Subject: Spraying drone for next season's dealer catalogue

We make field sprayers and sell them through farm dealers. Small growers and spraying contractors keep asking for a battery quadcopter for terraces and wet ground, where a tractor can't go. We expect to sell about 100 a year, at a mid-market price: cost matters, but so does not breaking down in the season.

It should carry 10 litres (10 kg). Take-off mass is limited to 25 kg, so the machine with its battery and an empty tank may weigh 15 kg. It must use the pack our customers already charge: 44.4 V, 16 Ah, 155 x 200 x 80 mm, 4 kg. Loaded flight should draw no more than 3.6 kW, and a charge should give 12 minutes in the air. We need at least 3.5 litres a minute at 3.5 bar, over a 3 m strip from 2 m up.

One person takes it out in a pickup. Packed, it must fit 800 x 750 x 650 mm, with no tools and nothing taken off. If the user forgets to lock something, it still must not fold in flight. Changing the battery, filling, draining and cleaning the filter are also done without tools. The filling opening should be at least 50 mm across.

It works in pesticide mist, dust and showers. It lands on stubble, so nothing under the tank may hang lower than 80 mm from the ground.

We have our own milling, turning, sheet-metal, printing, routing and assembly departments. Outside suppliers cover mouldings in plastic and rubber, castings, forgings, extrusions, springs, composites, plating, circuit boards and motors. We can pay for simple tooling, not for tools meant for tens of thousands.

---

**What 25 kg in the air asks for**

Hovering at 25 kg takes 245 N, or 61 N from each of four rotors. Climbing and braking in gusts need about twice that. The propeller is therefore sized for 64 N at 2,900 rpm and 121 N at 4,000 rpm. These are estimates, to be confirmed on a thrust stand. The 121 N then sizes the arms.

**Four large rotors**

Six rotors could survive a motor failure. On the same 600 mm reach, though, neighbouring rotors would stand 600 mm apart instead of 849. Keeping the same 112 mm between discs, six 488 mm propellers sweep 1.12 m², against 1.70 m² for four of 736 mm. Hover power goes with one over the root of the area, so six need about 23 % more, plus two more arms. Four it is. Losing a motor means losing the aircraft. The flight controller then has the speed controllers brake the other three rotors to a stop within 0.5 s, as they would coast for longer; a test has to show this before release. In that time they could add up to 363 N / 17.2 kg x 0.5 s = 11 m/s to an empty machine. Flight is limited to 7 m/s and to 10 m above the lowest ground around, from where a fall takes 1.4 s. The machine then comes down within 18 m/s x 1.9 s = 34 m, so the controller keeps it inside a boundary 40 m from people. These limits still have to be set in it.

**Packing into the pickup**

Arms that unplug would break the "nothing taken off" rule, so they fold. Each swings sideways about a vertical pin, 315 mm out and 27 mm beside the tube's axis. Stopping at 90 degrees would leave the rotor axes 462 mm from the centre line, or 924 mm across a pair. At 135 degrees each arm lies along one side of the body.

A rigid propeller turned along its folded arm would reach 81 + 368 = 449 mm from the centre, or 898 mm over a pair. So the two blades fold as well. The packed machine measures about 696 x 650 x 580 mm.

The battery sits on top of the tank, under the body. It is taken out at the tail, with the canopy in place.

**A hinge that can be forgotten**

At full thrust, lift bends the hinge with 121 N x 0.285 m = 34 N·m. Two milled aluminium halves meet on faces about 43 mm high, with lapped lugs on both sides. One lug carries an 8 mm shoulder screw in bronze bushes. In the other, a tapered screw with a fixed tommy bar wedges into a bronze seat and draws the faces together with about 1 kN at 2 N·m. A sprung ball in its flutes keeps it from turning back.

A spring leaf under the arm snaps over a stud by itself. The motor's peak torque of 5.5 N·m, at 27.5 mm from the pivot, puts 200 N on that stud. The eye's 0.45 mm of play lets the arm move by less than 1 degree. The leaf feels about 125 MPa, against 420 when a finger lifts it, so it holds the arm against that torque if the screw is forgotten. Disc springs on the pivot give about 4.4 N·m of friction to hold a folded arm.

**Arms and centre frame**

The arm is a 35 x 1.5 mm phenolic laminate tube. At the hinge sleeve's mouth the moment is 121 x 226 mm = 27 N·m, which gives 22 MPa. Carbon fibre would be stiffer but dearer.

Glass-filled nylon sockets carry the hinges into the body, between two 3 mm laminate plates. The moment there, 121 N x 0.467 m, becomes about 1.2 kN in each plate over their 47 mm spacing, or 300 N a screw. Aluminium pillars inside the sockets keep the screws from crushing the nylon.

**Motors and propellers**

Each propeller sits directly on an outrunner motor. A reduction would allow a smaller motor, but adds wear in dust.

- Hover takes 2.2 N·m against 3.4 rated.
- 4,000 rpm takes 4.2 N·m, so it is for short bursts. At 0.095 N·m per ampere that is 44 A, against the phase plug's 60 A and the controller's 80 A.
- At 100 rpm per volt, a low pack of 42 V gives 4,200 rpm before losses. Top speed may therefore need a fresh pack; the thrust left on a low one must be measured.

Two 6901 bearings sit in a turned post, and retaining compound holds them there against the lift. The controller lies in the milled pod and sheds its heat into the aluminium cover.

A blade pulls with an estimated 1.7 kN at top speed. A 13 mm aluminium bush moulded into its 6 mm root brings the bearing pressure to 1,700 / (13 x 6) = 22 MPa. On the bare 8 mm sleeve it would be 35 MPa.

**Tank and spray line**

Rotational moulding gives a hollow polyethylene tank from a cheap tool. It varies by about 1 %, so everything screwed to it has 7 mm holes for M4 screws, under thick washers. Each screw clamps against the flange of a brass insert, not against plastic.

The filler leans 30 degrees forward, clear of the body. A keel-shaped sump leads to a strainer in the outlet neck. A cock under the neck drains the tank, and the cap then unscrews by hand and brings the strainer with it. Two bought diaphragm pumps feed four nozzles of 1.08 L/min, so each pump runs at under half its 5 L/min.

**Processes for 100 a year**

- Canopy and lower shell are vacuum formed over simple tools.
- Hinges, pods and hubs are milled, which needs fixtures but no dies.
- Injection moulds are kept for repeated pieces: 400 sockets, 800 blades and 1,600 tee halves a year. The tee halves need no slides.
- Small nylon pieces are sintered.
- Legs and skids are sawn from 20 mm aluminium tube.

**Leads and hoses**

Folding draws 64 mm of lead through each hinge, and a coil in the tube has 73 mm to give. Spray hoses hang in a free loop under the hinge. The tank unplugs at six sealed sockets in the belly, and no signal shares a plug with the pack's voltage.

**Assembly and service**

The lower plate, board and sockets go together first, then the upper plate and landing gear. The tank, fitted with its pumps and tray, slides in from the rear and is screwed to four hangers. Complete arms follow, then canopy and battery. The propellers go on last, each balanced on the bench and held by four screws. The motors' first run, to check which way each turns, must come before that; the battery is then unplugged until all four propellers are on, a step the drawn order lacks.

**Check against the brief**

- 10 litres: met in volume, about 10.8 to the brim. As a 10 kg load within 25 kg it is missed, as the next line shows.
- 15 kg without liquid: missed. The estimate is 17.2 kg. Until 2.2 kg is found, first in the milled hinges and pods, a 25 kg take-off allows only 7.8 kg of liquid. Those weigh under 2 kg in all, so a weight budget must take in motors, tank and landing gear too, and may call for dearer carbon fibre. That budget is still to be worked out; the model that follows has none of its savings, and this holds up the release.
- 3.6 kW: to be tested. At 2,900 rpm the shafts take 4 x 2.2 N·m x 304 rad/s = 2.7 kW. At an assumed 80 % efficiency, with 0.22 kW for the pumps, the draw is about 3.6 kW at 26 kg and 3.4 kW at 25 kg. A full 10 kg load, at 27.2 kg, would take about 3.8 kW and miss, so this target waits for the 2.2 kg too.
- 12 minutes: to be tested. 710 Wh at 3.4 kW is 12.5 minutes to a flat pack. Only the emptying tank gives a reserve.
- 3.5 L/min at 3.5 bar: to be tested. The nozzles pass 4.3 L/min at that pressure, but the pumps may not reach it behind hoses and valves; if so, stronger ones are needed.
- 3 m strip from 2 m: to be tested in the downwash.
- Packed size: met, 696 x 650 x 580 mm against 800 x 750 x 650, without tools.
- No folding when unlocked: to be tested. On paper the catch holds the motor's peak torque; lift with the screw loose still has to be worked out for pivot and leaf, then tried.
- Battery, filling, draining and filter without tools: met, with belts, plugs, caps and cock worked by hand.
- 50 mm filling opening: met, 59 mm inside the basket.
- 80 mm clearance: met, 97 mm under the hose tee.
- Mist, dust and showers: to be tested. The body has seals and a drain, but the motors are open for cooling and rely on varnished windings and sealed bearings, which the orders for motors and bearings must still name.
- Mid-market price: not costed; the parts must be priced for 100 a year before release.
- No breakdowns in the season: not shown. Arms, hinges, blades and bearings need an endurance run.
- Customers' pack: its 200 mm fit between the tray's lips, 201 mm apart. The buyer has yet to confirm its plugs and fuse, and that it gives 195 A for seconds.
- One person loading it: to be tried, at 17.2 kg.

Other open points: full thrust draws about 195 A through a 150 A slow fuse, and about 49 A through each arm's 30 A plug, so it can last only seconds. Before the fuse can blow and drop the machine, the flight controller must be set to cut back after 5 s to 30 A an arm, or 4 x 30 + 5 = 125 A with the pumps, which costs sustained climb. The lower edge of the hinge faces may unload even in hover, so the hinge's stiffness needs a load test, and perhaps a stronger lock. At 1 %, the tank's hanger inserts, 131 and 70 mm from its centre lines, may stray by 1.5 mm. Holes of 6.6 mm would fall 0.2 mm short of that; those of 7 mm just allow it, with nothing over for the legs' own errors, which the legs must take up by springing. The battery plug is the only isolator; the buyer must be asked about a switch.

design.py (build123d, millimetres) builds the pieces and their assembly, and ends with product, the parts list, where each made piece names the folder of its shop programs. Its other words: bodies: what moves as one, the first standing still; joins: how the copies of a body hold; joints: a tree, each at 0 in the pose drawn; stops: copies that meet at the end of a range; followers: pushed along until they touch; cables: drawn only; order: each copy with the way it comes from, and how far; show: about six seconds of the product at work; bends: pressed aside as the other moves; limbs: a latch, tab or flap that bends as part of its piece; carries: the load of its use; yearly: how many are made in a year; spec: the ratings, loads, sizes and flows of such a product; drives: what moves each axis; tools: tool points with their payload; balances: it walks, flies, swims or balances. Part 1 of 4:

FILE: design.py
"""Ten-litre spraying quadcopter with folding arms and folding 29 inch propellers."""

import functools
from math import asin, atan2, cos, degrees, hypot, pi, radians, sin, sqrt, tan

from build123d import *


# ---- Layout: the nose is +y, the skids run along y
REACH = 600  # centre to rotor axis
HEIGHT = 580
ARM_Z = 505  # height of the arm axes
ARM_ANGLES = (45, 135, 225, 315)
SPIN = (1, -1, 1, -1)  # 1 turns anticlockwise, seen from above
HUB_ANGLES = (130, 48, 139, 43)
BLADE_LAGS = ((0, 0), (4, -4), (0, 0), (-4, 4))
PITCH = {3: 0.5, 4: 0.7, 5: 0.8, 6: 1, 8: 1.25, 10: 1.5}  # ISO coarse threads
CLEAR = {3: 3.4, 4: 4.5, 5: 5.5, 6: 6.6}  # ISO 273 clearance holes
CLOSE = {3: 3.1, 4: 4.1}  # holes in which a screw or a dowel sets a piece's place
LEAD_IN, PRESS = 0.5, 0.04  # chamfer of a bore; interference of a press fit

# ---- Shells
SHELL_HALF, SHELL_CUT, SHELL_CORNER = 146, 48, 12
SHELL_WALL, SHELL_DRAFT, SEAM = 2, 3, 0.7
CANOPY_H = HEIGHT - ARM_Z - SEAM
DOME_H, DOME_R, SHOULDER_R = 70, 460, 14
BAND_HALF, BAND_END, BAND_BOW, BAND_R, BAND_SLOPE, BAND_EDGE = 62, 124, 16, 400, 50, 5
GRIP_HALF, GRIP_Z, GRIP_DEPTH, GRIP_SLOPE = 74, 22, 5, 35  # finger ledge in the tail
FLOOR_R = 7  # edge of the lower shell
CANOPY_SCREW_Z = 12
CLIP_L, CLIP_H, CLIP_T, CLIP_LIP, CLIP_SINK = 26, 14, 3, 8, 6.72  # countersunk for ISO 10642 M3
CLIP_BOND = 0.8  # acrylic foam tape, which takes up the formed wall's scatter
SEAL_WASHER = (8, 3.2, 1)  # under the nose and tail screws
SEAL_T, SEAL_W = 2, 4  # rim seal, squeezed by 30 %
TAIL_LEADS, TAIL_Z, TAIL_HOLE = (36, 55, -39), -11, 10  # the battery's minus, plus and data leads leave through the tail

PLATE_HALF, PLATE_DIAGONAL, PLATE_T, DECK = 137, 163, 3, 22  # plates lie DECK above and below the arm axes
HATCH_D = 178  # opening in the upper plate
BELLY = DECK + PLATE_T + SHELL_WALL
PILLAR_D, PILLAR_HOLE, PILLAR_R, PILLAR_Y = 8, 8.2, (117, 150), 18  # along and across the arm
PLATE_HOLE, SPACER_D, SPACER_HOLE = 4.3, 8, 8.2  # ISO 273 fine; spacers carry the frame screws' load past the shell
POST_T, POST_W, POST_NOSE, POST_TOE = 8, 10, 5, (12, 6)
DOWEL_D, DOWEL_L, DOWEL_X, DOWEL_OUT = 3, 8, 7.5, 2.5  # keeps a post from turning
NOSE_PORT, NOSE_HOLE, NOSE_LEAD_X = (0, 96), 12, 2  # grommet for two leads
# Three panel sockets on each side of the belly, for a pump's supply, its pulse and a sensor
SIDE_X, POWER_Y, PULSE_Y, SENSOR_Y = 104, 15, -10, -30
POWER_THREAD, SIGNAL_THREAD, PANEL_PITCH = 12, 8, 1  # IEC 61076-2-111 M12 and IEC 61076-2-104 M8
POWER_HOLE, SIGNAL_HOLE = POWER_THREAD + 0.2, SIGNAL_THREAD + 0.2
POWER_PORTS, PULSE_PORTS, SENSOR_PORTS = (((SIDE_X, y), (-SIDE_X, -y)) for y in (POWER_Y, PULSE_Y, SENSOR_Y))
FLOOR_WINDOW, DRAIN_AT, DRAIN_D = (60, 160, 20), (0, 70), 3  # the lower plate drains into its window, and that through the shell
BOARD_HALF, BOARD_DIAGONAL, BOARD_T, STANDOFF_H = 60, 72, 2, 6
BOARD_HOLES = [(x, y) for x in (-38, 38) for y in (-22, 22)]
BOARD_Z = STANDOFF_H - DECK
ARM_PLUG_R, ARM_PLUG_PITCH, ARM_PLUG_H = 61, 7.2, 20  # XT60
SIGNAL_AT, SIGNAL_HEADER = (56, 17), (0, 42)  # throttle plug beside each XT60; the flight controller's header
AUX_PLUGS, AUX_PLUG_PITCH, AUX_PLUG_H = ((53, 0, 90), (-53, 0, 270), (0, 53, 180)), 5, 16  # XT30: two pumps, power module
BATTERY_PADS, BATTERY_HOLE = ((7, -51), (-7, -51)), 4.6  # plus, minus
CONTROLLER, CONTROLLER_PAD = (46, 72, 16), 3
POWER_MODULE, RECEIVER, ANTENNA_D, ANTENNA_H = (54, 34, 14), (46, 30, 12), 50, 14
MODULE_R = 106
SIGNAL_PLUG, SIGNAL_GRIP = (7, 6, 10), 4
# Midway between the twisted leads of the front arms, the compass feels about 1.5 uT of their current in hover
ANTENNA_AT, STAND_H, STAND_D, STAND_T = (0, 102), 11, 24, 1.5
BRACKET_T, BRACKET_BACK, BRACKET_FRONT, BRACKET_DROP, SENSOR_X, SENSOR_PITCH = 2, 110, 138, 42, 72, 26
CAMERA, FRONT_RADAR, HEIGHT_RADAR = (36, 16, 30), (56, 18, 34), (44, 44, 16)

# ---- Arm socket: radius from the centre, half width, half height, corner
SOCKET_ROOT, SOCKET_END, SPIGOT_D, SPIGOT_L = 100, 256, 39.7, 45.5
SOCKET_ROWS = ((178, 30, DECK, 9), (200, 26.5, 21.8, 12), (226, 23.5, 21.4, 16), (SOCKET_END, 21, 21, 20))
SOCKET_CORE = ((SOCKET_ROOT, 27.5, 19.7, 6.7), (178, 26.8, 19, 6.2), (200, 23.5, 18.8, 9.2), (226, 20.5, 18.3, 13.1), (SOCKET_END, 17, 17, 16),
               (SOCKET_END + SPIGOT_L, 16.5, 16.5, 15.5))
COLLAR_R, COLLAR_L, COLLAR_T, COLLAR_LIP, COLLAR_SQUEEZE = 165, 12, 3, 2.5, 1.2

# ---- Arm hinge: two half-lapped knuckles, one the pivot and one the lock
HINGE_R, FOLD = 315, 135
PIN_Y, LUG_R, LUG_GAP, LAP_GAP, LUG_BLEND = 27, 8.5, 0.3, 1.3, 4.2
FLANGE_T, FLANGE_H, PASSAGE_D = 11, 21.5, 28
SLEEVE_L, SLEEVE_DEPTH, RIB_W, RIB_FOOT = 48, 46, 8, 30  # a rib runs out 30 degrees round its sleeve
INNER_SLEEVE, OUTER_SLEEVE = (44, FLANGE_H, 40), (41, FLANGE_H, 35.1)  # outside, half height over the flats, bore
CROSS_BOLT_X, SIDE_BOLT_X = 28, 50
PIN_D, PIN_THREAD, PIVOT_L = 8, 6, 50  # ISO 7379 shoulder screw 8 x 50, M6
BUSH_D, BUSH_L, BUSH_FLANGE = 10, 9.5, 16
SPRING_STACK = PIVOT_L - 2 * FLANGE_H - LAP_GAP  # three pairs of DIN 2093 A 16 disc springs, 6.45 free, press with 1,900 N
LOCK_THREAD, LOCK_BOSS, LOCK_BORE, LOCK_WAIST, LOCK_TURNS = 10, 11.5, 12, 7.5, 6  # six turns free the arm
LOCK_TAPER, LOCK_GRIP, LOCK_POINT, LOCK_DRAW = 1 / 3, 4.5, 2.5, 0.5  # the seat lies LOCK_DRAW outboard of the screw
LOCK_SEAT, LOCK_SEAT_FLANGE, LOCK_MOUTH = (12, 8), 15, 11
LOCK_BAR_D, LOCK_BAR_L = 5, 50  # tommy bar
FLUTES, FLUTE_D, FLUTE_DEPTH = 8, 4, 0.8
DETENT_D, DETENT_L, DETENT_BALL, DETENT_STROKE, DETENT_GAP = 6, 14, 3.5, 1, 0.1  # ball plunger; its nose clears the screw
KEEPER_D, KEEPER_L, KEEPER_DOG, KEEPER_GAP = 4, 8, (2.5, 2), 0.2  # ISO 4028; its point clears the waist
CATCH_T, CATCH_W, CATCH_END, CATCH_SCREWS, CATCH_LIFT = 0.8, 12, 57, (38, 50), 6  # a leaf under the hinge, lifted by degrees
CATCH_STUD_X, CATCH_EYE, CATCH_FLARE, CATCH_TAB = -5.5, 6.4, 9, 15
CATCH_BEND_X, CATCH_R, CATCH_RAMP, CATCH_LIP = -11.5, 4, 40, 8
CATCH_PRELOAD = 0.4  # its seat is cut back this far, so that it presses on the fixed half
CATCH_Z = CATCH_PRELOAD - FLANGE_H
GUIDE_BORE, GUIDE_MOUTH, GUIDE_FLANGE = 19, 4, 1.5
HINGE_GROMMET, GROMMET_WEB = 1.5, 6  # it ends this far short of the hinge's face
TREFOIL = ((-1.2, -2.7), (-1.2, 2.7), (2.7, 0))  # plus, minus and throttle lead where they cross the hinge
TIE_R, TIE_W, SLEEVE_TIE_X = 400, 4, -56.5
SPOUT_R, SPOUT_ANGLE, SPOUT_BORE, SPOUT_D, SPOUT_DROP, SPOUT_TAIL, SADDLE = 28, 50, 8.6, 12, 6.5, 7, (14, 13)  # hose guides

TUBE_D, TUBE_WALL = 35, 1.5
TUBE_START = HINGE_R + FLANGE_T + SLEEVE_L - SLEEVE_DEPTH + GUIDE_FLANGE

# ---- Motor pod: x from the rotor axis, z from the arm axis
POD_D, POD_TOP, POD_BOTTOM, POD_WALL, POD_DECK = 94, 8, -22, 2, 4
CLAMP_D, CLAMP_TOP, CLAMP_START, CLAMP_END, TUBE_STOP = 42, 20.5, -96, -48, -52
WING_T, WING_BLEND, NECK_BLEND = 14, 8.5, 40
EAR_Y, EAR_L, EAR_BLEND, SLIT_W, SLIT_L = 27, 21, 5.2, 1.5, 22
CLAMP_SCREWS = [(x, y) for x in (-91, -82) for y in (-22.5, 22.5)]
LOCATOR_X, WIRE_WAY_D, WIRE_WAY_Z = -66, 20, -7
TUBE_L = REACH + TUBE_STOP - TUBE_START
COVER_T, COVER_PCD, COVER_BOSS_R, COVER_DRAIN_X = 2, 85, 4.5, -38
PHASE_PITCH, PHASE_STAGGER, PHASE_HOLE, PHASE_LIP = 6, 7, 7, 0.9
PHASE_HOLES = [(-19 + k * PHASE_STAGGER, 23 + k * PHASE_PITCH) for k in (-1, 0, 1)]
ESC, ESC_SHIFT, ESC_BLOCK = (40, 60, 9), -4, (14, 42, 19)  # the block holds the capacitors and the phase socket
PHASE_PLUG, PHASE_GRIP, PHASE_Z = (20, 8, 22), 8, -8.5

# ---- Motor: 83 x 18 outrunner, 36 slots, 42 poles, 100 rpm/V
BASE_Z, BASE_TOP, BASE_FOOT_D, BASE_PCD, BASE_LIP_D = 7, 33, 46, 32, 20
STATOR_D, STATOR_BORE, STATOR_Z, STACK, SLOTS, COIL_END = 83, 40, 13, 18, 36, 3.5
BEARING_BORE, BEARING_D, BEARING_W, BEARING_GAP = 12, 24, 6, 11.5  # 6901
BEARING_BOND, BEARING_FLOAT = 0.02, 0.5  # play for the retaining compound; the lower bearing stands clear of the pod
WAVE_SPRING = (23.8, 19, 1.6)  # 3.5 free, it preloads the pair with 65 N, +-10 over the stack's tolerance; drawn as a ring
BELL_D, RING_BORE, RING_Z, POLES, MAGNET_T = 92, 88.4, 10, 42, 2.2
BELL_Z, BELL_RIM_Z, BELL_TOP, BELL_SKIN, BELL_RIM_BORE, BELL_BOSS_D, NOSE_D = 31, 34, 41, 2.5, 84.4, 42, 15.5
VENTS, VENT_D, VENT_Z = 30, 3.5, 36.3  # air comes in under the magnet ring, passes the coils and is flung out here
SHAFT_HEAD_D, SHAFT_HEAD_H, RETAINER_T = 16, 2, 2

# ---- Propeller, 29 x 11 inch: 64 N and 2.2 N m at 2,900 rpm, 121 N and 4.2 N m at 4,000 rpm
PROP_PITCH, CAMBER, PIVOT_X, HUB_PCD = 279, 0.055, 39, 31
HUB_R, HUB_T, PAD_H, HUB_EAR_R, POST_X, POST_Y, POST_CORNER = 11, 4, 13, 4.5, 22, 7.5, 3
ROOT_R, ROOT_T, NECK_L, BLADE_SLEEVE_D, WASHER_T, STRAP_T = 14, 6, 14, 8, 1.6, 3
SLEEVE_SEAT, SLEEVE_FLANGE, NUT_SLOT = 2.5, (11, 1.2), (8.2, 8.5)
BLADE_BUSH = (13, BLADE_SLEEVE_D + 0.1)
NIP = 0.5  # post and sleeves are this much short, so that the bolt sets a blade's friction
BLADE_STACK, BLADE_GATE = ROOT_T + 2 * WASHER_T, ROOT_R - 0.5  # the gate is cut off at a flat
BLADE_Z = BELL_TOP + PAD_H + BLADE_STACK / 2
# Radius, trailing edge, leading edge, thickness, height of the edges, share of the full pitch and camber
BLADE_ROWS = (
    (PIVOT_X + NECK_L, -ROOT_R, ROOT_R, ROOT_T, ROOT_T, 0),
    (61, -14.5, 14, 5.6, 4.6, 0.12),
    (70, -20, 14.5, 5, 2.6, 0.42),
    (82, -30, 15.5, 4.6, 1.5, 0.7),
    (98, -38, 16.5, 4.5, 1.1, 0.9),
    (120, -40, 17, 4.5, 1, 1),
    (148, -39, 17, 4.3, 1, 1),
    (182, -35.5, 17, 4, 1, 1),
    (222, -31, 16, 3.6, 1, 1),
    (268, -24.5, 15, 3.1, 1, 1),
    (312, -18, 14, 2.6, 1, 1),
    (345, -13, 13, 2.2, 1, 1),
    (361, -10, 12, 2, 1, 1),
    (368, -7, 8.5, 1.8, 1, 1),
)
AEROFOIL = ((0, 0), (0.04, 0.42), (0.13, 0.8), (0.3, 1), (0.52, 0.87), (0.77, 0.48), (1, 0))  # along the chord, share of the thickness
STOP_AT = (POST_Y - POST_CORNER, POST_X - POST_CORNER - PIVOT_X)  # the corner of the hub's post, which stops a folded blade
BLADE_FOLD = degrees(atan2(*STOP_AT) - asin((ROOT_R + POST_CORNER) / hypot(*STOP_AT)))

# ---- Nozzle drop
ADAPTER_D, ADAPTER_T, ADAPTER_BOSS_D, ADAPTER_H, ADAPTER_PCD = 36, 3, 16, 19, 27
ROD_D, ROD_L, ROD_THREAD, NOZZLE_THREAD, NOZZLE_ENGAGE, JAM_NUT, JAM_GAP = 14, 67, 10, 8, 12, 4, 3
ROD_TOP = POD_BOTTOM - COVER_T - ADAPTER_H
NOZZLE_Z = ROD_TOP - ROD_L - JAM_GAP - JAM_NUT
NOZZLE_L, NOZZLE_PORT_X = 34, -22

# ---- Landing gear
GEAR_D, GEAR_SEAT, BAR_WALL, LEG_WALL, SKID_WALL = 20, 20.15, 1, 1.2, 1.5  # walls
SKID_X, SKID_L, FOAM_D, FOAM_L = 311, 546, 35, 180
SKID_Z = FOAM_D / 2
LEG_Y, LEG_TILT = 70, 22
TEE_WALL, TEE_HALF, TEE_BRANCH, TEE_BOLT, TEE_GAP, TEE_SEAT, TUBE_END = 3, 20, 38, 27, 0.3, 13.5, 10.5
BAR_AT, HANGER_AT, HOSE_CLIP_AT = 96, 314, 400  # along the leg from the skid
LEG_TOP = (ARM_Z - BELLY - SKID_Z) / cos(radians(LEG_TILT))
SEAT_X = SKID_X - LEG_TOP * sin(radians(LEG_TILT))
SEAT_T, SEAT_FOOT, SEAT_L, SEAT_D, SEAT_FLAT, SEAT_BOLT, SEAT_PAD = 6, 10, 45, 27, 13, 30, 14.5
HOSE_D, SUCTION_D, HOSE_OFFSET, HOSE_CLIP_W, HOSE_CLIP_SCREW, HOSE_CLIP_EARS = 8, 12, 21, 14, 16.5, 9

# ---- Tank: origin on the floor under its centre
TANK_WALL, TANK_DRAFT, TANK_EDGE = 3, 2, 8
TANK_TOP, TANK_PARTING, TANK_LEDGE, TANK_BOTTOM = 365, 322, 310, 228  # 11 litres to the brim
TANK_PLAN = ((56, 218, 30), (150, 122, 30), (150, -84, 12), (250, -84, 20), (243, -129, 20), (170, -146, 30), (140, -180, 30))  # x, y, corner radius
WELL_TOP, WELL_BOTTOM, WELL_CORNER = (238, 310), (230, 264), 40
SUMP_W, SUMP_L, SUMP_DEPTH, SUMP_EDGE = 52, 232, 30, 6  # a keel that falls 18 degrees to the outlet
BEADS, BEAD_L, BEAD_W, BEAD_DEPTH = (-32, 32), 250, 22, 4  # stiffen the top
FILLER_Y, FILLER_Z, FILLER_LEAN = 174, 360, 30  # it leans forward, clear of the body
FILLER_D, FILLER_H, FILLER_PITCH, FILLER_MOUTH = 76, 22, 3, 64
RIDGE_Y, RIDGE_SLOPE, RIDGE_R = 112, 60, 14  # the top rises behind the filler
BASKET_D, BASKET_H, BASKET_RIM = 62, 40, (67, 2)
OUTLET_D, OUTLET_H, OUTLET_PITCH, OUTLET_MOUTH = 40, 44, 2, 22
FILTER_D, FILTER_L, FILTER_FLAT, FILTER_BORE, FILTER_ROOF, FILTER_PORT = 50, 26, 23, 30, 5, 15  # the outlet neck houses the strainer
NECK_FLANGE, NECK_SPIGOT, NECK_RELIEF = 4, 2, 4
CAP_WALL, CAP_DEPTH, GASKET_T, GASKET_SET, OUTLET_FLOOR = 4, 16, 2, 1.6, 11
PORT_D, PORT_PITCH, PORT_L = 13.157, 1.337, 8  # G1/4
STRAINER_D, STRAINER_H, STRAINER_RIM, STRAINER_SEAT = OUTLET_MOUTH - 0.3, 47, 34, 1.5
COCK_BODY, COCK_AXIS, COCK_PLUG, COCK_BORE, COCK_TAIL = (18, 25), 15, 12, 7, (10, 14)
ELBOW_REACH, ELBOW_DROP = 32, 18
HANGER_X, HANGER_W, HANGER_T, HANGER_PAD, HANGER_COLLAR = 131, 11, 6, 7, 24
TRAY_W, TRAY_T, TRAY_BOSS_H, TRAY_SCREWS = 190, 1.5, 4, [(x, y) for x in (-86, 86) for y in (-72, 72)]
TRAY_LIP_W, TRAY_LIPS, TRAY_PLAY, TRAY_WINDOW = 110, (25, 10), 1, (116, 76)  # front and rear stop
INSERT_KNURL, INSERT_L = 6.3, 8  # M4 heat-set inserts
INSERT_FLANGE, INSERT_FLANGE_T = 12, 2  # it covers a float hole wherever the screw stands
POCKET_D, POCKET_L = INSERT_KNURL - 0.5, INSERT_L + 1  # the knurl melts into the wall; the melt has room under the insert
FLOAT_HOLE = 7  # in all that is screwed to the tank: M4 screws under thick washers find its inserts, which stray by 1 %
BATTERY, BELT_Y, BELT_W, BELT_T = (155, 200, 80), 42, 25, 1.5
STRIP, STRIP_X = (12, 170, 2), 70
TRAY_Z, HANGER_Z, PUMP_FOOT_Z = TANK_TOP + TRAY_BOSS_H + INSERT_FLANGE_T, TANK_LEDGE - INSERT_FLANGE_T, TANK_BOTTOM - INSERT_FLANGE_T
BATTERY_Z = TRAY_Z + TRAY_T + STRIP[2]
PLUG_X, PLUG_Z, PLUG_L = 50, 400, 26
PUMP_AT, PUMP_FEET, PUMP_AXIS, PUMP_PORT_Y, PUMP_PORT_L = (68, 40), (31, 22), 28, 44, 40  # 123 x 76 x 52
HEIGHT_RADAR_AT, HEIGHT_RADAR_PITCH = (0, 183), 60
FOOT_T, FOOT_R = 4, 7  # feet of the pumps and the height radar
METER_L, TEE_DROP, TEE_ARM = 42, 16, 24

X, Y, Z = Vector(1, 0, 0), Vector(0, 1, 0), Vector(0, 0, 1)
ON_FLOOR = (Align.CENTER, Align.CENTER, Align.MIN)
HANGING = (Align.CENTER, Align.CENTER, Align.MAX)


# ================= Shared features =================

def polar(r, angles):
    return [(r * cos(radians(a)), r * sin(radians(a))) for a in angles]


def square_of(pcd):
    return polar(pcd / 2, (45, 135, 225, 315))


def at_z(points, z):
    return [(x, y, z) for x, y in points]


def facing(point, way):
    return Location(Plane(origin=point, z_dir=way))


def boss(points, way, d, length, mode=Mode.ADD):
    with Locations(*[facing(p, way) for p in points]):
        Cylinder(d / 2, length, align=ON_FLOOR, mode=mode)


def hole(points, way, d, depth):
    boss(points, way, d, depth, Mode.SUBTRACT)


def mouth(points, way, d):
    """The lead-in chamfer of a bore."""
    with Locations(*[facing(p, way) for p in points]):
        Cone(d / 2 + LEAD_IN, d / 2 - LEAD_IN, 2 * LEAD_IN, align=ON_FLOOR, mode=Mode.SUBTRACT)


def tapped(points, way, d, depth):
    """A blind thread, drilled three pitches deeper."""
    hole(points, way, d, depth)
    hole(points, way, d - PITCH[d], depth + 3 * PITCH[d])


def half_section(points):
    """The face that is revolved about Z: (radius, height) corners."""
    with BuildSketch(Plane.XZ) as section:
        Polygon(*points, align=None)
    return section.sketch


def corners(sketch, test):
    return [v for v in sketch.vertices() if test(v.X, v.Y)]


def near(a, b):
    return abs(a - b) < 0.01


def octagon(half, diagonal, radius):
    """A square with its corners cut square to the arms."""
    with BuildSketch() as outline:
        Rectangle(2 * half, 2 * half)
        Rectangle(2 * diagonal, 2 * diagonal, rotation=45, mode=Mode.INTERSECT)
        fillet(outline.vertices(), radius)
    return outline.sketch


def ring(outside, inside, length):
    with BuildPart() as part:
        Cylinder(outside / 2, length, align=ON_FLOOR)
        Cylinder(inside / 2, length, align=ON_FLOOR, mode=Mode.SUBTRACT)
    return part.part


def case(size, radius=3):
    """The housing of a bought module, standing on z = 0."""
    with BuildPart() as part:
        with BuildSketch():
            RectangleRounded(size[0], size[1], radius)
        extrude(amount=size[2])
        chamfer(part.edges().group_by(Axis.Z)[-1], 1)
    return part.part


# ================= Centre body =================

SHELL_DIAGONAL = (2 * SHELL_HALF - SHELL_CUT) / sqrt(2)
PILLARS = [(r * cos(radians(a)) - y * sin(radians(a)), r * sin(radians(a)) + y * cos(radians(a))) for a in ARM_ANGLES for r in PILLAR_R
           for y in (-PILLAR_Y, PILLAR_Y)]
POST_R = (PILLAR_R[1] + PILLAR_Y) / sqrt(2)
OUTER_BOLT_Y = (PILLAR_R[1] - PILLAR_Y) / sqrt(2)
POST_SIDE = 2 * LEG_Y - OUTER_BOLT_Y
POSTS = [(x * POST_R, y * POST_SIDE, 90 - 90 * x) for x in (1, -1) for y in (1, -1)] + [(0, POST_R, 90), (0, -POST_R, 270)]
FRAME_BOLTS = PILLARS + [(x, y) for x, y, _ in POSTS]
NOTCH_W, NOTCH_H = 2 * (SOCKET_ROWS[0][1] + COLLAR_T), DECK + COLLAR_T - SEAM
SKIRT_NORMAL = Vector(cos(radians(SHELL_DRAFT)), 0, sin(radians(SHELL_DRAFT)))
SKIRT_POINT = Vector(SHELL_HALF - POST_R - (CANOPY_SCREW_Z - SEAM) * tan(radians(SHELL_DRAFT)), 0, CANOPY_SCREW_Z)  # seen from a post


def canopy_screws():
    """Where each screw meets the outside of the canopy, its z along the screw; heights from the arm axes."""
    return [Pos(x, y) * Rot(0, 0, a) * Location(Plane(origin=SKIRT_POINT, x_dir=Y, z_dir=SKIRT_NORMAL)) for x, y, a in POSTS]


def band_plan(grow, inset):
    """Outline of the raised middle band, with bowed ends."""
    half, end = BAND_HALF + grow, BAND_END + grow
    with BuildSketch() as plan:
        with BuildLine():
            for s in (1, -1):
                ThreePointArc((s * half, s * (end - BAND_BOW)), (0, s * end), (-s * half, s * (end - BAND_BOW)))
                Line((s * half, BAND_BOW - end), (s * half, end - BAND_BOW))
        make_face()
        fillet(plan.vertices(), 7 + grow / 2)
        if inset:
            offset(amount=-inset / sin(radians(BAND_SLOPE)))
    return plan.sketch


def finger_ledge(inset):
    """The recess in the tail; its floor slopes outward and sheds water."""
    with BuildPart() as recess:
        with BuildSketch(Plane.XY.offset(GRIP_Z - 10)):
            with Locations((0, GRIP_DEPTH - SHELL_HALF - 15)):
                RectangleRounded(2 * (GRIP_HALF - 1 + inset), 2 * (15 + inset), 8 + inset)
        extrude(amount=50, taper=-5)
        split(bisect_by=Plane(origin=(0, 1 - SHELL_HALF, GRIP_Z), z_dir=Z.rotate(Axis.X, GRIP_SLOPE)).offset(-inset), keep=Keep.TOP)
    return recess.part


@functools.cache
def canopy_body(inset, below=0):
    """The canopy as a solid, inset from its outside, and run on below its rim."""
    flare = below * tan(radians(SHELL_DRAFT)) - inset
    band_foot, slope = 36, tan(radians(BAND_SLOPE))
    with BuildPart() as band:
        with BuildSketch(Plane.XY.offset(band_foot)):
            add(band_plan((CANOPY_H - band_foot) / slope / 2, inset))
        with BuildSketch(Plane.XY.offset(CANOPY_H + 1)):
            add(band_plan(-1 / slope, inset))
        loft(ruled=True)
        with Locations((0, 0, CANOPY_H - BAND_R)):
            Cylinder(BAND_R - inset, 2 * SHELL_HALF, rotation=(0, 90, 0), mode=Mode.INTERSECT)
        fillet(band.faces().filter_by(GeomType.CYLINDER).sort_by(SortBy.AREA)[-1].edges(), BAND_EDGE - inset)
    with BuildPart() as body:
        with BuildSketch(Plane.XY.offset(-below)):
            add(octagon(SHELL_HALF + flare, SHELL_DIAGONAL + flare, SHELL_CORNER + 6 + flare))
        extrude(amount=CANOPY_H + below, taper=SHELL_DRAFT)
        with Locations((0, 0, DOME_H - DOME_R)):
            Sphere(DOME_R - inset, rotation=(90, 0, 0), mode=Mode.INTERSECT)
        fillet(body.faces().filter_by(GeomType.SPHERE).edges().filter_by(lambda e: hypot(e.center().X, e.center().Y) > 0.85 * SHELL_HALF),
               SHOULDER_R - inset)
        add(band.part)
        add(finger_ledge(inset), mode=Mode.SUBTRACT)
    return body.part


def arm_notches(way):
    with PolarLocations(SHELL_DIAGONAL - 2, 4, start_angle=ARM_ANGLES[0]):
        Box(30, NOTCH_W, NOTCH_H, align=ON_FLOOR if way > 0 else HANGING, mode=Mode.SUBTRACT)


def make_canopy():
    with BuildPart() as part:
        add(canopy_body(0))
        add(canopy_body(SHELL_WALL, 1), mode=Mode.SUBTRACT)
        arm_notches(1)
        with Locations(*[Pos(0, 0, -SEAM) * place for place in canopy_screws()]):
            Cylinder(CLEAR[3] / 2, 4 * SHELL_WALL, mode=Mode.SUBTRACT)
    return part.part


def pan_body(inset, above=0):
    """The lower shell as a solid under its rim"""
    flare = above * tan(radians(SHELL_DRAFT)) - inset
    with BuildPart() as body:
        with BuildSketch(Plane.XY.offset(above)):
            add(octagon(SHELL_HALF + flare, SHELL_DIAGONAL + flare, SHELL_CORNER + 6 + flare))
        extrude(amount=-(BELLY - SEAM - inset + above), taper=SHELL_DRAFT)
        fillet(body.edges().group_by(Axis.Z)[0], FLOOR_R - inset)
    return body.part


def floor_holes(z, depth, bolt_hole):
    for points, d in ((FRAME_BOLTS, bolt_hole), (BOARD_HOLES, CLEAR[3]), ([NOSE_PORT], NOSE_HOLE), (POWER_PORTS, POWER_HOLE),
                      (PULSE_PORTS + SENSOR_PORTS, SIGNAL_HOLE)):
        hole(at_z(points, z), Z, d, depth)


TAIL_WAY = Y.rotate(Axis.X, SHELL_DRAFT)
TAIL_PORTS = [Vector(x, -SHELL_HALF - (TAIL_Z + SEAM) * tan(radians(SHELL_DRAFT)), TAIL_Z) for x in TAIL_LEADS]  # heights from the arm axes
DOWELS = [(x + dx, y + dy) for x, y, a in POSTS for dx, dy in polar(DOWEL_X, [a])]


def make_lower_shell():
    with BuildPart() as part:
        add(pan_body(0))
        add(pan_body(SHELL_WALL, 1), mode=Mode.SUBTRACT)
        arm_notches(-1)
        floor_holes(SEAM - BELLY, SHELL_WALL, SPACER_HOLE)
        hole([(*DRAIN_AT, SEAM - BELLY)], Z, DRAIN_D, SHELL_WALL)
        hole([p + Z * SEAM - TAIL_WAY for p in TAIL_PORTS], TAIL_WAY, TAIL_HOLE, SHELL_WALL + 2)
    return part.part


def make_lower_plate():
    with BuildPart() as part:
        with BuildSketch():
            add(octagon(PLATE_HALF, PLATE_DIAGONAL, SHELL_CORNER))
            RectangleRounded(*FLOOR_WINDOW, mode=Mode.SUBTRACT)
        extrude(amount=PLATE_T)
        floor_holes(0, PLATE_T, PLATE_HOLE)
        hole(at_z(DOWELS, 0), Z, CLOSE[DOWEL_D], PLATE_T)
    return part.part


def make_upper_plate():
    with BuildPart() as part:
        extrude(octagon(PLATE_HALF, PLATE_DIAGONAL, SHELL_CORNER), PLATE_T)
        hole(at_z(FRAME_BOLTS, 0), Z, PLATE_HOLE, PLATE_T)
        hole([(0, 0, 0)], Z, HATCH_D, PLATE_T)
    return part.part


PILLAR_THREAD = 11
PILLAR_PROFILE = ((0, -DECK), (PILLAR_D / 2 - LEAD_IN, -DECK), (PILLAR_D / 2, LEAD_IN - DECK), (PILLAR_D / 2, DECK - LEAD_IN),
                  (PILLAR_D / 2 - LEAD_IN, DECK), (0, DECK))


def make_pillar():
    """Bonded into the socket between the plates, so that the screws don't crush the moulding."""
    with BuildPart() as part:
        revolve(half_section(PILLAR_PROFILE), Axis.Z)
        for s in (1, -1):
            tapped([(0, 0, s * DECK)], -s * Z, 4, PILLAR_THREAD)
    return part.part


POST_FACE = SKIRT_POINT - SKIRT_NORMAL * SHELL_WALL


def make_edge_post():
    """Joins the plates at the rim, and takes a canopy screw."""
    def face_x(z):
        return POST_FACE.X - (z - POST_FACE.Z) * tan(radians(SHELL_DRAFT))
    with BuildPart() as part:
        with BuildSketch(Plane.XZ) as outline:
            toe, instep = POST_TOE[0], POST_TOE[1] - DECK
            Polygon((-POST_W / 2, -DECK), (toe, -DECK), (toe, instep), (POST_W / 2, instep), (POST_W / 2, POST_NOSE), (face_x(POST_NOSE), POST_NOSE),
                    (face_x(DECK - 4), DECK - 4), (face_x(DECK) - 6, DECK), (-POST_W / 2, DECK), align=None)
            fillet(corners(outline, lambda x, z: near(x, POST_W / 2)), 5.5)
        extrude(amount=POST_T / 2, both=True)
        for s in (1, -1):
            tapped([(0, 0, s * DECK)], -s * Z, 4, PILLAR_THREAD)
        tapped([POST_FACE], -SKIRT_NORMAL, 3, 9)
        hole([(DOWEL_X, 0, -DECK)], Z, DOWEL_D, DECK / 2)
    return part.part


def make_canopy_clip():
    """Bonded to the skirt. Its screw's cone draws the canopy down onto the seal, and a finger lifts the canopy by its lip."""
    with BuildPart() as part:
        with BuildSketch():
            RectangleRounded(CLIP_L, CLIP_H, 3)
        extrude(amount=CLIP_LIP)
        with Locations((0, CLIP_H / 2 - CLIP_T, CLIP_T)):
            Box(CLIP_L, CLIP_H, CLIP_LIP, align=(Align.CENTER, Align.MAX, Align.MIN), mode=Mode.SUBTRACT)
        with Locations((0, 0, CLIP_T)):
            Cone(CLEAR[3] / 2, CLIP_SINK / 2, (CLIP_SINK - CLEAR[3]) / 2, align=HANGING, mode=Mode.SUBTRACT)
        hole([(0, 0, 0)], Z, CLEAR[3], CLIP_T)
    return part.part


def make_clip_tape():
    with BuildPart() as part:
        with BuildSketch():
            RectangleRounded(CLIP_L, CLIP_H, 3)
            Circle(CLEAR[3] / 2, mode=Mode.SUBTRACT)
        extrude(amount=CLIP_BOND)
    return part.part


def make_rim_seal():
    """A strip of closed-cell sponge on one side of the lower shell's rim, from collar to collar."""
    with BuildPart() as part:
        with BuildSketch():
            for inset, mode in ((0, Mode.ADD), (SEAL_W, Mode.SUBTRACT)):
                add(octagon(SHELL_HALF - inset, SHELL_DIAGONAL - inset, SHELL_CORNER + 6 - inset), mode=mode)
            with Locations(((NOTCH_W / 2 + COLLAR_SQUEEZE) * sqrt(2), 0)):
                Rectangle(2 * SHELL_HALF, 2 * SHELL_HALF, rotation=-45, align=Align.MIN, mode=Mode.INTERSECT)
        extrude(amount=SEAL_T)
    return part.part


ARM_PLUGS = [(x, y, a + 90) for (x, y), a in zip(polar(ARM_PLUG_R, ARM_ANGLES), ARM_ANGLES)]


def make_power_board():
    with BuildPart() as part:
        extrude(octagon(BOARD_HALF, BOARD_DIAGONAL, 3), BOARD_T)
        hole(at_z(BOARD_HOLES, 0), Z, 3.2, BOARD_T)
        hole(at_z(BATTERY_PADS, 0), Z, BATTERY_HOLE, BOARD_T)
        for plugs, pitch, d in ((ARM_PLUGS, ARM_PLUG_PITCH, 4.5), (AUX_PLUGS, AUX_PLUG_PITCH, 2.7)):
            hole([(x + dx, y + dy, 0) for x, y, a in plugs for dx, dy in polar(pitch / 2, (a, a + 180))], Z, d, BOARD_T)
    return part.part


def make_controller_pad():
    with BuildPart() as part:
        with BuildSketch():
            RectangleRounded(CONTROLLER[0] - 4, CONTROLLER[1] - 4, 3)
        extrude(amount=CONTROLLER_PAD)
    return part.part


def make_antenna_stand():
    """A spool, stuck to the upper plate; it lifts the antenna over a deck screw, close under the canopy."""
    rim, stem = STAND_D / 2, STAND_D / 4
    with BuildPart() as part:
        revolve(half_section([(stem, 0), (rim, 0), (rim, STAND_T), (stem + STAND_T, 2 * STAND_T), (stem + STAND_T, STAND_H - 2 * STAND_T),
                              (rim, STAND_H - STAND_T), (rim, STAND_H), (stem, STAND_H)]), Axis.Z)
    return part.part


BRACKET_HALF, BRACKET_TAB, BRACKET_EDGE = 102, 44, 127
BRACKET_SCREWS = ((-OUTER_BOLT_Y, POST_R), (0, POST_R), (OUTER_BOLT_Y, POST_R))
SENSOR_Z = -25
SENSOR_SCREWS = [x * SENSOR_X + s * SENSOR_PITCH / 2 for x in (-1, 1) for s in (-1, 1)]


def make_sensor_bracket():
    """Under the nose: a tab for the camera and one for the obstacle radar, either side of the filler."""
    outer = 2 * BRACKET_T
    with BuildPart() as part:
        with BuildSketch(Plane.YZ) as section:
            Polygon((BRACKET_BACK, 0), (BRACKET_BACK, -BRACKET_T), (BRACKET_FRONT - BRACKET_T, -BRACKET_T),
                    (BRACKET_FRONT - BRACKET_T, -BRACKET_DROP), (BRACKET_FRONT, -BRACKET_DROP), (BRACKET_FRONT, 0), align=None)
            fillet(corners(section, lambda y, z: near(y, BRACKET_FRONT) and near(z, 0)), outer)
            fillet(corners(section, lambda y, z: near(y, BRACKET_FRONT - BRACKET_T) and near(z, -BRACKET_T)), BRACKET_T)
        extrude(amount=BRACKET_HALF, both=True)
        with BuildSketch():
            with Locations((0, BRACKET_FRONT)):
                Rectangle(2 * BRACKET_HALF, 2 * (BRACKET_FRONT - BRACKET_EDGE))
                with Locations((-SENSOR_X, 0), (SENSOR_X, 0)):
                    Rectangle(BRACKET_TAB, 2 * (BRACKET_FRONT - BRACKET_EDGE), mode=Mode.SUBTRACT)
        extrude(amount=-BRACKET_DROP, mode=Mode.SUBTRACT)
        hole(at_z(BRACKET_SCREWS, 0), -Z, CLEAR[4], BRACKET_T)
        hole([(x, BRACKET_FRONT, SENSOR_Z) for x in SENSOR_SCREWS], -Y, CLEAR[3], BRACKET_T)
    return part.part


# ================= Arm =================

def socket_section(r, half_w, half_h, radius, grow=0):
    """Across the socket at r from the centre; the flanks lean 1 degree each way from the parting."""
    w, h = half_w + grow, half_h + grow
    top = w - h * tan(radians(1))
    with BuildSketch(Plane.YZ.offset(r - SOCKET_ROOT)) as section:
        Polygon((w, 0), (top, h), (-top, h), (-w, 0), (-top, -h), (top, -h), align=None)
        fillet(corners(section, lambda y, z: abs(z) > 1), radius + grow)
    return section.sketch


@functools.cache
def socket_core():
    with BuildPart() as core:
        loft([socket_section(*row) for row in SOCKET_CORE], ruled=True)
    return core.part


@functools.cache
def socket_body():
    with BuildPart() as part:
        loft([socket_section(*row) for row in SOCKET_ROWS])
        extrude(socket_section(*SOCKET_ROWS[0]), SOCKET_ROOT - SOCKET_ROWS[0][0])
        tip = SOCKET_END - SOCKET_ROOT + SPIGOT_L
        with BuildSketch():
            Polygon((tip - SPIGOT_L, 0), (tip, 0), (tip, SPIGOT_D / 2 - LEAD_IN), (tip - LEAD_IN, SPIGOT_D / 2), (tip - SPIGOT_L, SPIGOT_D / 2),
                    align=None)
        revolve(axis=Axis.X)
    return part.part


SOCKET_PILLARS = [(r - SOCKET_ROOT, y) for r in PILLAR_R for y in (-PILLAR_Y, PILLAR_Y)]
SOCKET_BOLT = HINGE_R - CROSS_BOLT_X - SOCKET_ROOT


def make_socket():
    with BuildPart() as part:
        add(socket_body())
        add(socket_core(), mode=Mode.SUBTRACT)
        hole(at_z(SOCKET_PILLARS, DECK), -Z, PILLAR_HOLE, 2 * DECK)
        hole([(SOCKET_BOLT, 0, DECK)], -Z, CLOSE[4], 2 * DECK)
    return part.part


def collar_room():
    with BuildPart() as room:
        with BuildSketch():
            RectangleRounded(2 * SOCKET_ROWS[0][1] - 0.4, 2 * DECK, SOCKET_ROWS[0][3])
        extrude(amount=COLLAR_L)
    return room.part


def make_arm_collar():
    """Closed-cell sponge, bonded to the socket; it seals where that passes between the shells, which squeeze it by 30 %."""
    with BuildPart() as part:
        with BuildSketch():
            RectangleRounded(NOTCH_W + 2 * COLLAR_SQUEEZE, 2 * (DECK + COLLAR_T + COLLAR_SQUEEZE), 1.5)
        extrude(amount=COLLAR_L)
        with BuildSketch(Plane.XY.offset(COLLAR_L)):
            RectangleRounded(NOTCH_W + 2 * COLLAR_LIP, 2 * (DECK + COLLAR_T + COLLAR_LIP), 3)
        extrude(amount=-COLLAR_T)
        add(collar_room(), mode=Mode.SUBTRACT)
    return part.part


def lug_plan(way):
    """The half of a hinge's height that carries both lugs; its sleeve points along way."""
    with BuildSketch() as plan:
        with Locations((way * FLANGE_T / 2, 0)):
            Rectangle(FLANGE_T, 2 * (PIN_Y + LUG_R))
        with Locations((0, PIN_Y), (0, -PIN_Y)):
            Circle(LUG_R)
        fillet(corners(plan, lambda x, y: near(x, way * FLANGE_T)), 3)
        fillet(corners(plan, lambda x, y: near(abs(y), PIN_Y - LUG_R)), LUG_BLEND)
    return plan.sketch


def relief_plan(way):
    """The half that clears the other hinge's lugs. Its slanted faces stop the folded arm."""
    x0, y0 = LUG_R * sin(radians(FOLD)), PIN_Y + LUG_R * cos(radians(FOLD))
    y1 = PIN_Y - 1.5
    side = [(0, y0), (way * x0, y0), (way * (x0 - (y1 - y0) / tan(radians(FOLD))), y1), (way * FLANGE_T, y1)]
    with BuildSketch() as plan:
        Polygon(*(side + [(x, -y) for x, y in side[::-1]])[::-way], align=None)
        with Locations((0, PIN_Y), (0, -PIN_Y)):
            Circle(LUG_R + LUG_GAP, mode=Mode.SUBTRACT)
        fillet(corners(plan, lambda x, y: near(x, 0)), LUG_BLEND + LUG_GAP)
    return plan.sketch


def sleeve_section(outside, flats):
    """Four flats for the screw heads: cut into a thick sleeve, or raised on a thin one as ribs."""
    with BuildSketch() as section:
        Circle(outside / 2)
        if flats < outside / 2:
            Rectangle(2 * flats, 2 * flats, mode=Mode.INTERSECT)
        else:
            left, right = polar(outside / 2, (RIB_FOOT, -RIB_FOOT))
            with PolarLocations(0, 4):
                Polygon(right, (flats, -RIB_W / 2), (flats, RIB_W / 2), left, align=None)
    return section.sketch


def hinge_half(way, outside, flats, bore):
    end = way * (FLANGE_T + SLEEVE_L)
    with BuildPart() as part:
        extrude(lug_plan(way), FLANGE_H, dir=way * Z)
        extrude(relief_plan(way), FLANGE_H, dir=-way * Z)
        with BuildSketch(Plane.YZ.offset(way * FLANGE_T)):
            add(sleeve_section(outside, flats))
        extrude(amount=way * SLEEVE_L)
        hole([(end, 0, 0)], -way * X, bore, SLEEVE_DEPTH)
        mouth([(end, 0, 0)], -way * X, bore)
        hole([(end, 0, 0)], -way * X, PASSAGE_D, FLANGE_T + SLEEVE_L + LUG_R)
    return part.part


# The lock's heights are taken from the lap between the lugs
LOCK_FOOT, LOCK_TRAVEL, LOCK_TAKE_UP = -FLANGE_H - LOCK_BOSS, LOCK_TURNS * PITCH[LOCK_THREAD], 2 * LOCK_DRAW / LOCK_TAPER
LOCK_BORE_L, LOCK_THREAD_L, DETENT_Z = 14.5, 8, LOCK_FOOT + 5
LOCK_SHOULDER = -LOCK_TAKE_UP - LOCK_THREAD_L
KEEPER_Z = LOCK_SHOULDER - LOCK_TRAVEL - KEEPER_DOG[0] / 2
LOCK_WAIST_Z = (KEEPER_Z - KEEPER_DOG[0] / 2 - LOCK_TAKE_UP, LOCK_SHOULDER)


def make_inner_hinge():
    with BuildPart() as part:
        add(hinge_half(-1, *INNER_SLEEVE))
        with BuildSketch(Plane.XY.offset(-FLANGE_H)) as plan:
            with Locations((0, -PIN_Y)):
                Circle(LUG_R)
                Rectangle(FLANGE_T, 2 * LUG_R, align=(Align.MAX, Align.CENTER))
            fillet(corners(plan, lambda x, y: near(x, -FLANGE_T)), 3)
        extrude(amount=-LOCK_BOSS)
        hole([(-CROSS_BOLT_X, 0, FLANGE_H)], -Z, CLOSE[4], 2 * FLANGE_H)
        hole([(0, PIN_Y, 0)], -Z, PIN_D, FLANGE_H)
        hole([(0, -PIN_Y, 0)], -Z, LOCK_THREAD, -LOCK_FOOT)
        hole([(0, -PIN_Y, LOCK_FOOT)], Z, LOCK_BORE, LOCK_BORE_L)
        mouth([(0, -PIN_Y, LOCK_FOOT)], Z, LOCK_BORE)
        hole([(-FLANGE_T, -PIN_Y, KEEPER_Z)], X, KEEPER_D, FLANGE_T)
        hole([(-FLANGE_T, -PIN_Y, DETENT_Z)], X, DETENT_D, FLANGE_T)
        hole([(CATCH_STUD_X, 0, -FLANGE_H)], Z, 3, FLANGE_H)
    return part.part


# Short screws, tapped into the ribs, pin the bonded tube and leave its bore free for the leads: along the arm, and the side.
# The two underneath also carry the catch
TUBE_SCREWS = ((CROSS_BOLT_X, Z), (SIDE_BOLT_X, Y), (SIDE_BOLT_X, -Y), *((x, -Z) for x in CATCH_SCREWS))
LOCK_SEAT_DEPTH = LOCK_GRIP + LOCK_POINT + LOCK_TAKE_UP + 1


def make_outer_hinge():
    with BuildPart() as part:
        add(hinge_half(1, *OUTER_SLEEVE))
        with BuildSketch():  # room for the flanges of bush and seat
            Rectangle(2 * FLANGE_T, 2 * (PIN_Y + FLANGE_T))
            add(relief_plan(1), mode=Mode.SUBTRACT)
        extrude(amount=LAP_GAP, mode=Mode.SUBTRACT)
        split(bisect_by=Plane.XY.offset(CATCH_Z), keep=Keep.TOP)
        hole([(0, PIN_Y, 0)], Z, BUSH_D, FLANGE_H)
        hole([(LOCK_DRAW, -PIN_Y, LAP_GAP)], Z, LOCK_SEAT[0], LOCK_SEAT_DEPTH)
        for x, side in TUBE_SCREWS:
            hole([X * x + side * FLANGE_H], -side, 4, FLANGE_H / 2)
    return part.part


def press_seat(d, length, flange, flange_t):
    """The outside of a flanged bush whose flange lies under z = 0, from its tip."""
    tight = (d + PRESS) / 2
    return (d / 2 - 0.25, length), (tight, length - 1), (tight, 0), (flange / 2, 0), (flange / 2, -flange_t)


BUSH_BORE = PIN_D + 0.05  # the bore closes by 0.03 as the bush is pressed in
BUSH_PROFILE = ((BUSH_BORE / 2, BUSH_L), *press_seat(BUSH_D, BUSH_L, BUSH_FLANGE, LAP_GAP), (BUSH_BORE / 2, -LAP_GAP))


def make_hinge_bush():
    """One in each end of the moving lug; the flanges are the friction faces that hold a folded arm."""
    with BuildPart() as part:
        revolve(half_section(BUSH_PROFILE), Axis.Z)
    return part.part


SEAT_FLANGE_T, SEAT_BORE_R = LAP_GAP - LUG_GAP, PIN_D / 2 + LOCK_DRAW
LOCK_SEAT_PROFILE = (*press_seat(*LOCK_SEAT, LOCK_SEAT_FLANGE, SEAT_FLANGE_T), (LOCK_MOUTH / 2, -SEAT_FLANGE_T), (SEAT_BORE_R, 0),
                     (SEAT_BORE_R - LOCK_SEAT[1] * LOCK_TAPER / 2, LOCK_SEAT[1]))


def make_lock_seat():
    with BuildPart() as part:
        revolve(half_section(LOCK_SEAT_PROFILE), Axis.Z)
    return part.part


LOCK_BAR_Z, LOCK_THREAD_END, LOCK_TIP = LOCK_FOOT - LOCK_TAKE_UP - LOCK_BAR_D / 2 - 0.5, -LOCK_TAKE_UP, LAP_GAP + LOCK_GRIP + LOCK_POINT
LOCK_END, LOCK_JOURNAL_R, FLUTE_R = LOCK_BAR_Z - LOCK_BAR_D, LOCK_BORE / 2 - 0.025, LOCK_BORE / 2 - FLUTE_DEPTH + FLUTE_D / 2
LOCK_PROFILE = ((0, LOCK_END), (LOCK_JOURNAL_R, LOCK_END), (LOCK_JOURNAL_R, LOCK_WAIST_Z[0] - 1.2), (LOCK_THREAD / 2, LOCK_WAIST_Z[0]),
                (LOCK_THREAD / 2, LOCK_THREAD_END - 1), (PIN_D / 2, LOCK_THREAD_END), (PIN_D / 2, LAP_GAP),
                ((PIN_D - LOCK_GRIP * LOCK_TAPER) / 2, LAP_GAP + LOCK_GRIP), (LOCK_POINT / 2, LOCK_TIP), (0, LOCK_TIP))

def make_lock_screw():
    """A tommy screw in the fixed lug. Its taper wedges the seat inboard and draws the hinge's faces together with 1 kN at 2 N m, which is
    45 N on each end of its bar. Of 0.5 mm of draw, the thread's play takes 0.2 at most; the rest is for wear. A sprung ball in the flutes
    holds it with 0.17 N m, against the 0.04 N m that the wedge gives back without any friction. The keeper stops it when the arm is free."""
    with BuildPart() as part:
        revolve(half_section(LOCK_PROFILE), Axis.Z)
        with Locations((0, 0, LOCK_WAIST_Z[0])):
            add(ring(LOCK_BORE, LOCK_WAIST, LOCK_WAIST_Z[1] - LOCK_WAIST_Z[0]), mode=Mode.SUBTRACT)
        with BuildSketch(Plane.XY.offset(LOCK_END)):
            with PolarLocations(FLUTE_R, FLUTES):
                Circle(FLUTE_D / 2)
        extrude(amount=LOCK_WAIST_Z[0] - LOCK_END, mode=Mode.SUBTRACT)
        hole([(-LOCK_BORE / 2, 0, LOCK_BAR_Z)], X, LOCK_BAR_D, LOCK_BORE)
    return part.part


CATCH_ROOT = CATCH_SCREWS[0] - 4  # the leaf bends from the edge of a screw's head
CATCH_EDGE = CATCH_EYE / 2 + 4


def catch_plan(tip):
    """The leaf, with its lip laid flat as far as tip."""
    with BuildSketch() as plan:
        Polygon((CATCH_END, -CATCH_W / 2), (CATCH_END, CATCH_W / 2), (CATCH_FLARE, CATCH_W / 2), (CATCH_STUD_X - 2, CATCH_TAB), (tip, CATCH_TAB),
                (tip, -CATCH_EDGE), (CATCH_STUD_X, -CATCH_EDGE), (CATCH_FLARE, -CATCH_W / 2), align=None)
        fillet(corners(plan, lambda x, y: near(x, CATCH_END)), 3)
        with Locations(*[(x, 0) for x in CATCH_SCREWS]):
            Circle(CLOSE[4] / 2, mode=Mode.SUBTRACT)
        with Locations((CATCH_STUD_X, 0)):
            Circle(CATCH_EYE / 2, mode=Mode.SUBTRACT)
    return plan.sketch


def make_arm_catch():
    """A spring leaf under the moving half. As the arm opens, its lip rides over a stud in the fixed half and its eye snaps on. With the
    lock screw loose or forgotten, it holds the arm within 1 degree against the motor's peak torque, 200 N at the stud. A finger pulls the
    lip down with 10 N (420 MPa) to fold the arm"""
    bend = Axis((CATCH_BEND_X, 0, -CATCH_T - CATCH_R), -Y)
    with BuildPart() as part:
        extrude(catch_plan(CATCH_BEND_X), -CATCH_T)
        end = part.faces().sort_by(Axis.X)[0]
        revolve(end, bend, CATCH_RAMP)
        extrude(end.rotate(bend, CATCH_RAMP), CATCH_LIP)
    return part.part


SPOUT_TURN = radians(SPOUT_ANGLE)
SPOUT_EXIT = (TIE_W / 2 + SPOUT_R * sin(SPOUT_TURN), 0, -SPOUT_DROP - SPOUT_R * (1 - cos(SPOUT_TURN)))


def make_hose_guide():
    """Tied under the arm on each side of the hinge; its spout turns the spray hose down into a slack loop"""
    barrel, bend = Plane.YZ.offset(TIE_W / 2).shift_origin((TIE_W / 2, 0, -SPOUT_DROP)), Axis((TIE_W / 2, 0, -SPOUT_DROP - SPOUT_R), Y)
    with BuildPart() as part:
        with Locations((-TIE_W / 2, 0, -SPOUT_DROP)):
            Box(*SADDLE, SPOUT_DROP + 1, align=(Align.MIN, Align.CENTER, Align.MIN))
        boss([(-SPOUT_TAIL, 0, -SPOUT_DROP)], X, SPOUT_D + 2, SPOUT_TAIL - TIE_W / 2 - 0.5)
        for d, mode in ((SPOUT_D, Mode.ADD), (SPOUT_BORE, Mode.SUBTRACT)):
            with BuildSketch(barrel) as section:
                Circle(d / 2)
            revolve(section.sketch, bend, SPOUT_ANGLE, mode=mode)
            extrude(section.sketch, -SPOUT_TAIL - TIE_W / 2, mode=mode)
        hole([(-SPOUT_TAIL, 0, INNER_SLEEVE[0] / 2)], X, INNER_SLEEVE[0], SPOUT_TAIL + SADDLE[0])
        mouth([(-SPOUT_TAIL, 0, -SPOUT_DROP)], X, SPOUT_BORE)
        mouth([SPOUT_EXIT], -X.rotate(Axis.Y, SPOUT_ANGLE), SPOUT_BORE)
    return part.part


GUIDE_END = TUBE_START - HINGE_R


def make_lead_guide():
    """Lines the moving half's passage; the conduit slides over its round lips. The tube's end holds its flange."""
    bore, barrel, flange, shoulder = GUIDE_BORE / 2, PASSAGE_D / 2 - 0.2, TUBE_D / 2 - 0.3, GUIDE_END - GUIDE_FLANGE
    with BuildPart() as part:
        with BuildSketch(Plane.XZ) as section:
            Polygon((bore, LUG_GAP), (barrel, LUG_GAP), (barrel, shoulder), (flange, shoulder), (flange, GUIDE_END), (bore, GUIDE_END), align=None)
            fillet(corners(section, lambda r, z: near(r, bore)), GUIDE_MOUTH)
        revolve(axis=Axis.Z)
    return part.part


TUBE_HOLES = (*((HINGE_R + x - TUBE_START, side, CLOSE[4], 4) for x, side in TUBE_SCREWS), (REACH + LOCATOR_X - TUBE_START, Z, CLOSE[3], 4))


def make_arm_tube():
    with BuildPart() as part:
        boss([(0, 0, 0)], X, TUBE_D, TUBE_L)
        hole([(0, 0, 0)], X, TUBE_D - 2 * TUBE_WALL, TUBE_L)
        for x, side, d, depth in TUBE_HOLES:
            hole([X * x + side * TUBE_D / 2], -side, d, depth)
    return part.part


# ================= Motor pod =================

def pod_plan():
    with BuildSketch() as plan:
        Circle(POD_D / 2)
        with Locations((CLAMP_START / 2, 0)):
            Rectangle(-CLAMP_START, CLAMP_D)
        fillet(corners(plan, lambda x, y: near(abs(y), CLAMP_D / 2) and x > CLAMP_END), NECK_BLEND)
        with Locations((CLAMP_START + EAR_L / 2, 0)):
            Rectangle(EAR_L, 2 * EAR_Y)
        fillet(corners(plan, lambda x, y: near(x, CLAMP_START + EAR_L) and near(abs(y), CLAMP_D / 2)), EAR_BLEND)
        fillet(corners(plan, lambda x, y: near(x, CLAMP_START) and near(abs(y), EAR_Y)), 2)
    return plan.sketch


CLAMP_SEAT = WING_T / 2 - 0.5


def make_pod():
    with BuildPart() as clamp:
        with BuildSketch(Plane.YZ.offset(CLAMP_START)) as end:
            Circle(CLAMP_D / 2)
            Rectangle(POD_D, WING_T)
            fillet(corners(end, lambda y, z: near(abs(z), WING_T / 2) and abs(y) < CLAMP_D), WING_BLEND)
            Rectangle(POD_D, 2 * CLAMP_TOP, mode=Mode.INTERSECT)
        extrude(amount=CLAMP_END - CLAMP_START)
        extrude(pod_plan(), CLAMP_D, both=True, mode=Mode.INTERSECT)
    with BuildPart() as part:
        with BuildSketch(Plane.XY.offset(POD_BOTTOM)):
            add(pod_plan())
            with Locations((CLAMP_END, 0)):
                Rectangle(POD_D, POD_D, align=(Align.MAX, Align.CENTER), mode=Mode.SUBTRACT)
        extrude(amount=POD_TOP - POD_BOTTOM)
        add(clamp.part)
        with BuildSketch(Plane.XY.offset(POD_BOTTOM)) as room:
            Circle(POD_D / 2 - POD_WALL)
            with Locations(*square_of(COVER_PCD)):
                Circle(COVER_BOSS_R, mode=Mode.SUBTRACT)
            fillet(corners(room, lambda x, y: near(hypot(x, y), POD_D / 2 - POD_WALL) and abs(y) > 1), EAR_BLEND)
        extrude(amount=POD_TOP - POD_DECK - POD_BOTTOM, mode=Mode.SUBTRACT)
        tapped(at_z(square_of(COVER_PCD), POD_BOTTOM), Z, 3, 8)
        hole([(0, 0, POD_TOP)], -Z, BASE_FOOT_D, POD_TOP - BASE_Z)
        hole([(0, 0, POD_TOP)], -Z, BASE_LIP_D, POD_DECK)
        hole(at_z(square_of(BASE_PCD), POD_TOP), -Z, CLEAR[4], POD_DECK)
        hole(at_z(PHASE_HOLES, POD_TOP), -Z, PHASE_HOLE, POD_DECK)
        hole([(CLAMP_START, 0, 0)], X, OUTER_SLEEVE[2], TUBE_STOP - CLAMP_START)
        mouth([(CLAMP_START, 0, 0)], X, OUTER_SLEEVE[2])
        hole([(TUBE_STOP, 0, WIRE_WAY_Z)], X, WIRE_WAY_D, 12)
        hole([(LOCATOR_X, 0, CLAMP_TOP)], -Z, 3, 5)
        with Locations((CLAMP_START, 0, 0)):
            Box(2 * SLIT_L, POD_D, SLIT_W, mode=Mode.SUBTRACT)
        hole(at_z(CLAMP_SCREWS, CLAMP_SEAT), Z, 6, CLAMP_D / 2)
        hole(at_z(CLAMP_SCREWS, 0), Z, CLEAR[3], CLAMP_D / 2)
        hole(at_z(CLAMP_SCREWS, 0), -Z, 3, CLAMP_D / 2)
    return part.part


def make_pod_cover():
    """Closes the pod and is the speed controller's heat sink."""
    with BuildPart() as part:
        with BuildSketch():
            Circle(POD_D / 2)
            with Locations(*square_of(COVER_PCD), *square_of(ADAPTER_PCD)):
                Circle(CLEAR[3] / 2, mode=Mode.SUBTRACT)
            with Locations((COVER_DRAIN_X, 0)):
                Circle(DRAIN_D / 2, mode=Mode.SUBTRACT)
        extrude(amount=COVER_T)
    return part.part


BEARING_Z, BEARING_SEAT_R = BASE_Z + BEARING_FLOAT, (BEARING_D + BEARING_BOND) / 2
BEARING_TOP = BEARING_Z + 2 * BEARING_W + BEARING_GAP
BASE_PROFILE = ((BEARING_SEAT_R + 0.3, BASE_Z), (BASE_FOOT_D / 2 - 0.33, BASE_Z), (BASE_FOOT_D / 2 - 0.03, BASE_Z + 0.3),
                (BASE_FOOT_D / 2 - 0.03, STATOR_Z), (STATOR_BORE / 2 - 0.02, STATOR_Z),
                (STATOR_BORE / 2 - 0.02, BASE_TOP - 1), (STATOR_BORE / 2 - LEAD_IN, BASE_TOP), (BASE_LIP_D / 2, BASE_TOP),
                (BASE_LIP_D / 2, BEARING_TOP), (BEARING_SEAT_R, BEARING_TOP), (BEARING_SEAT_R, BASE_Z + 0.3))


def make_motor_base():
    """Carries the stator outside and both bearings inside, the upper one against its lip. Both outer rings are bonded with retaining
    compound, which cures at 60 C once the retainer has clamped the inner rings and the wave spring has pushed the outer ones apart."""
    with BuildPart() as part:
        revolve(half_section(BASE_PROFILE), Axis.Z)
        tapped(at_z(square_of(BASE_PCD), BASE_Z), Z, 4, 11)
    return part.part
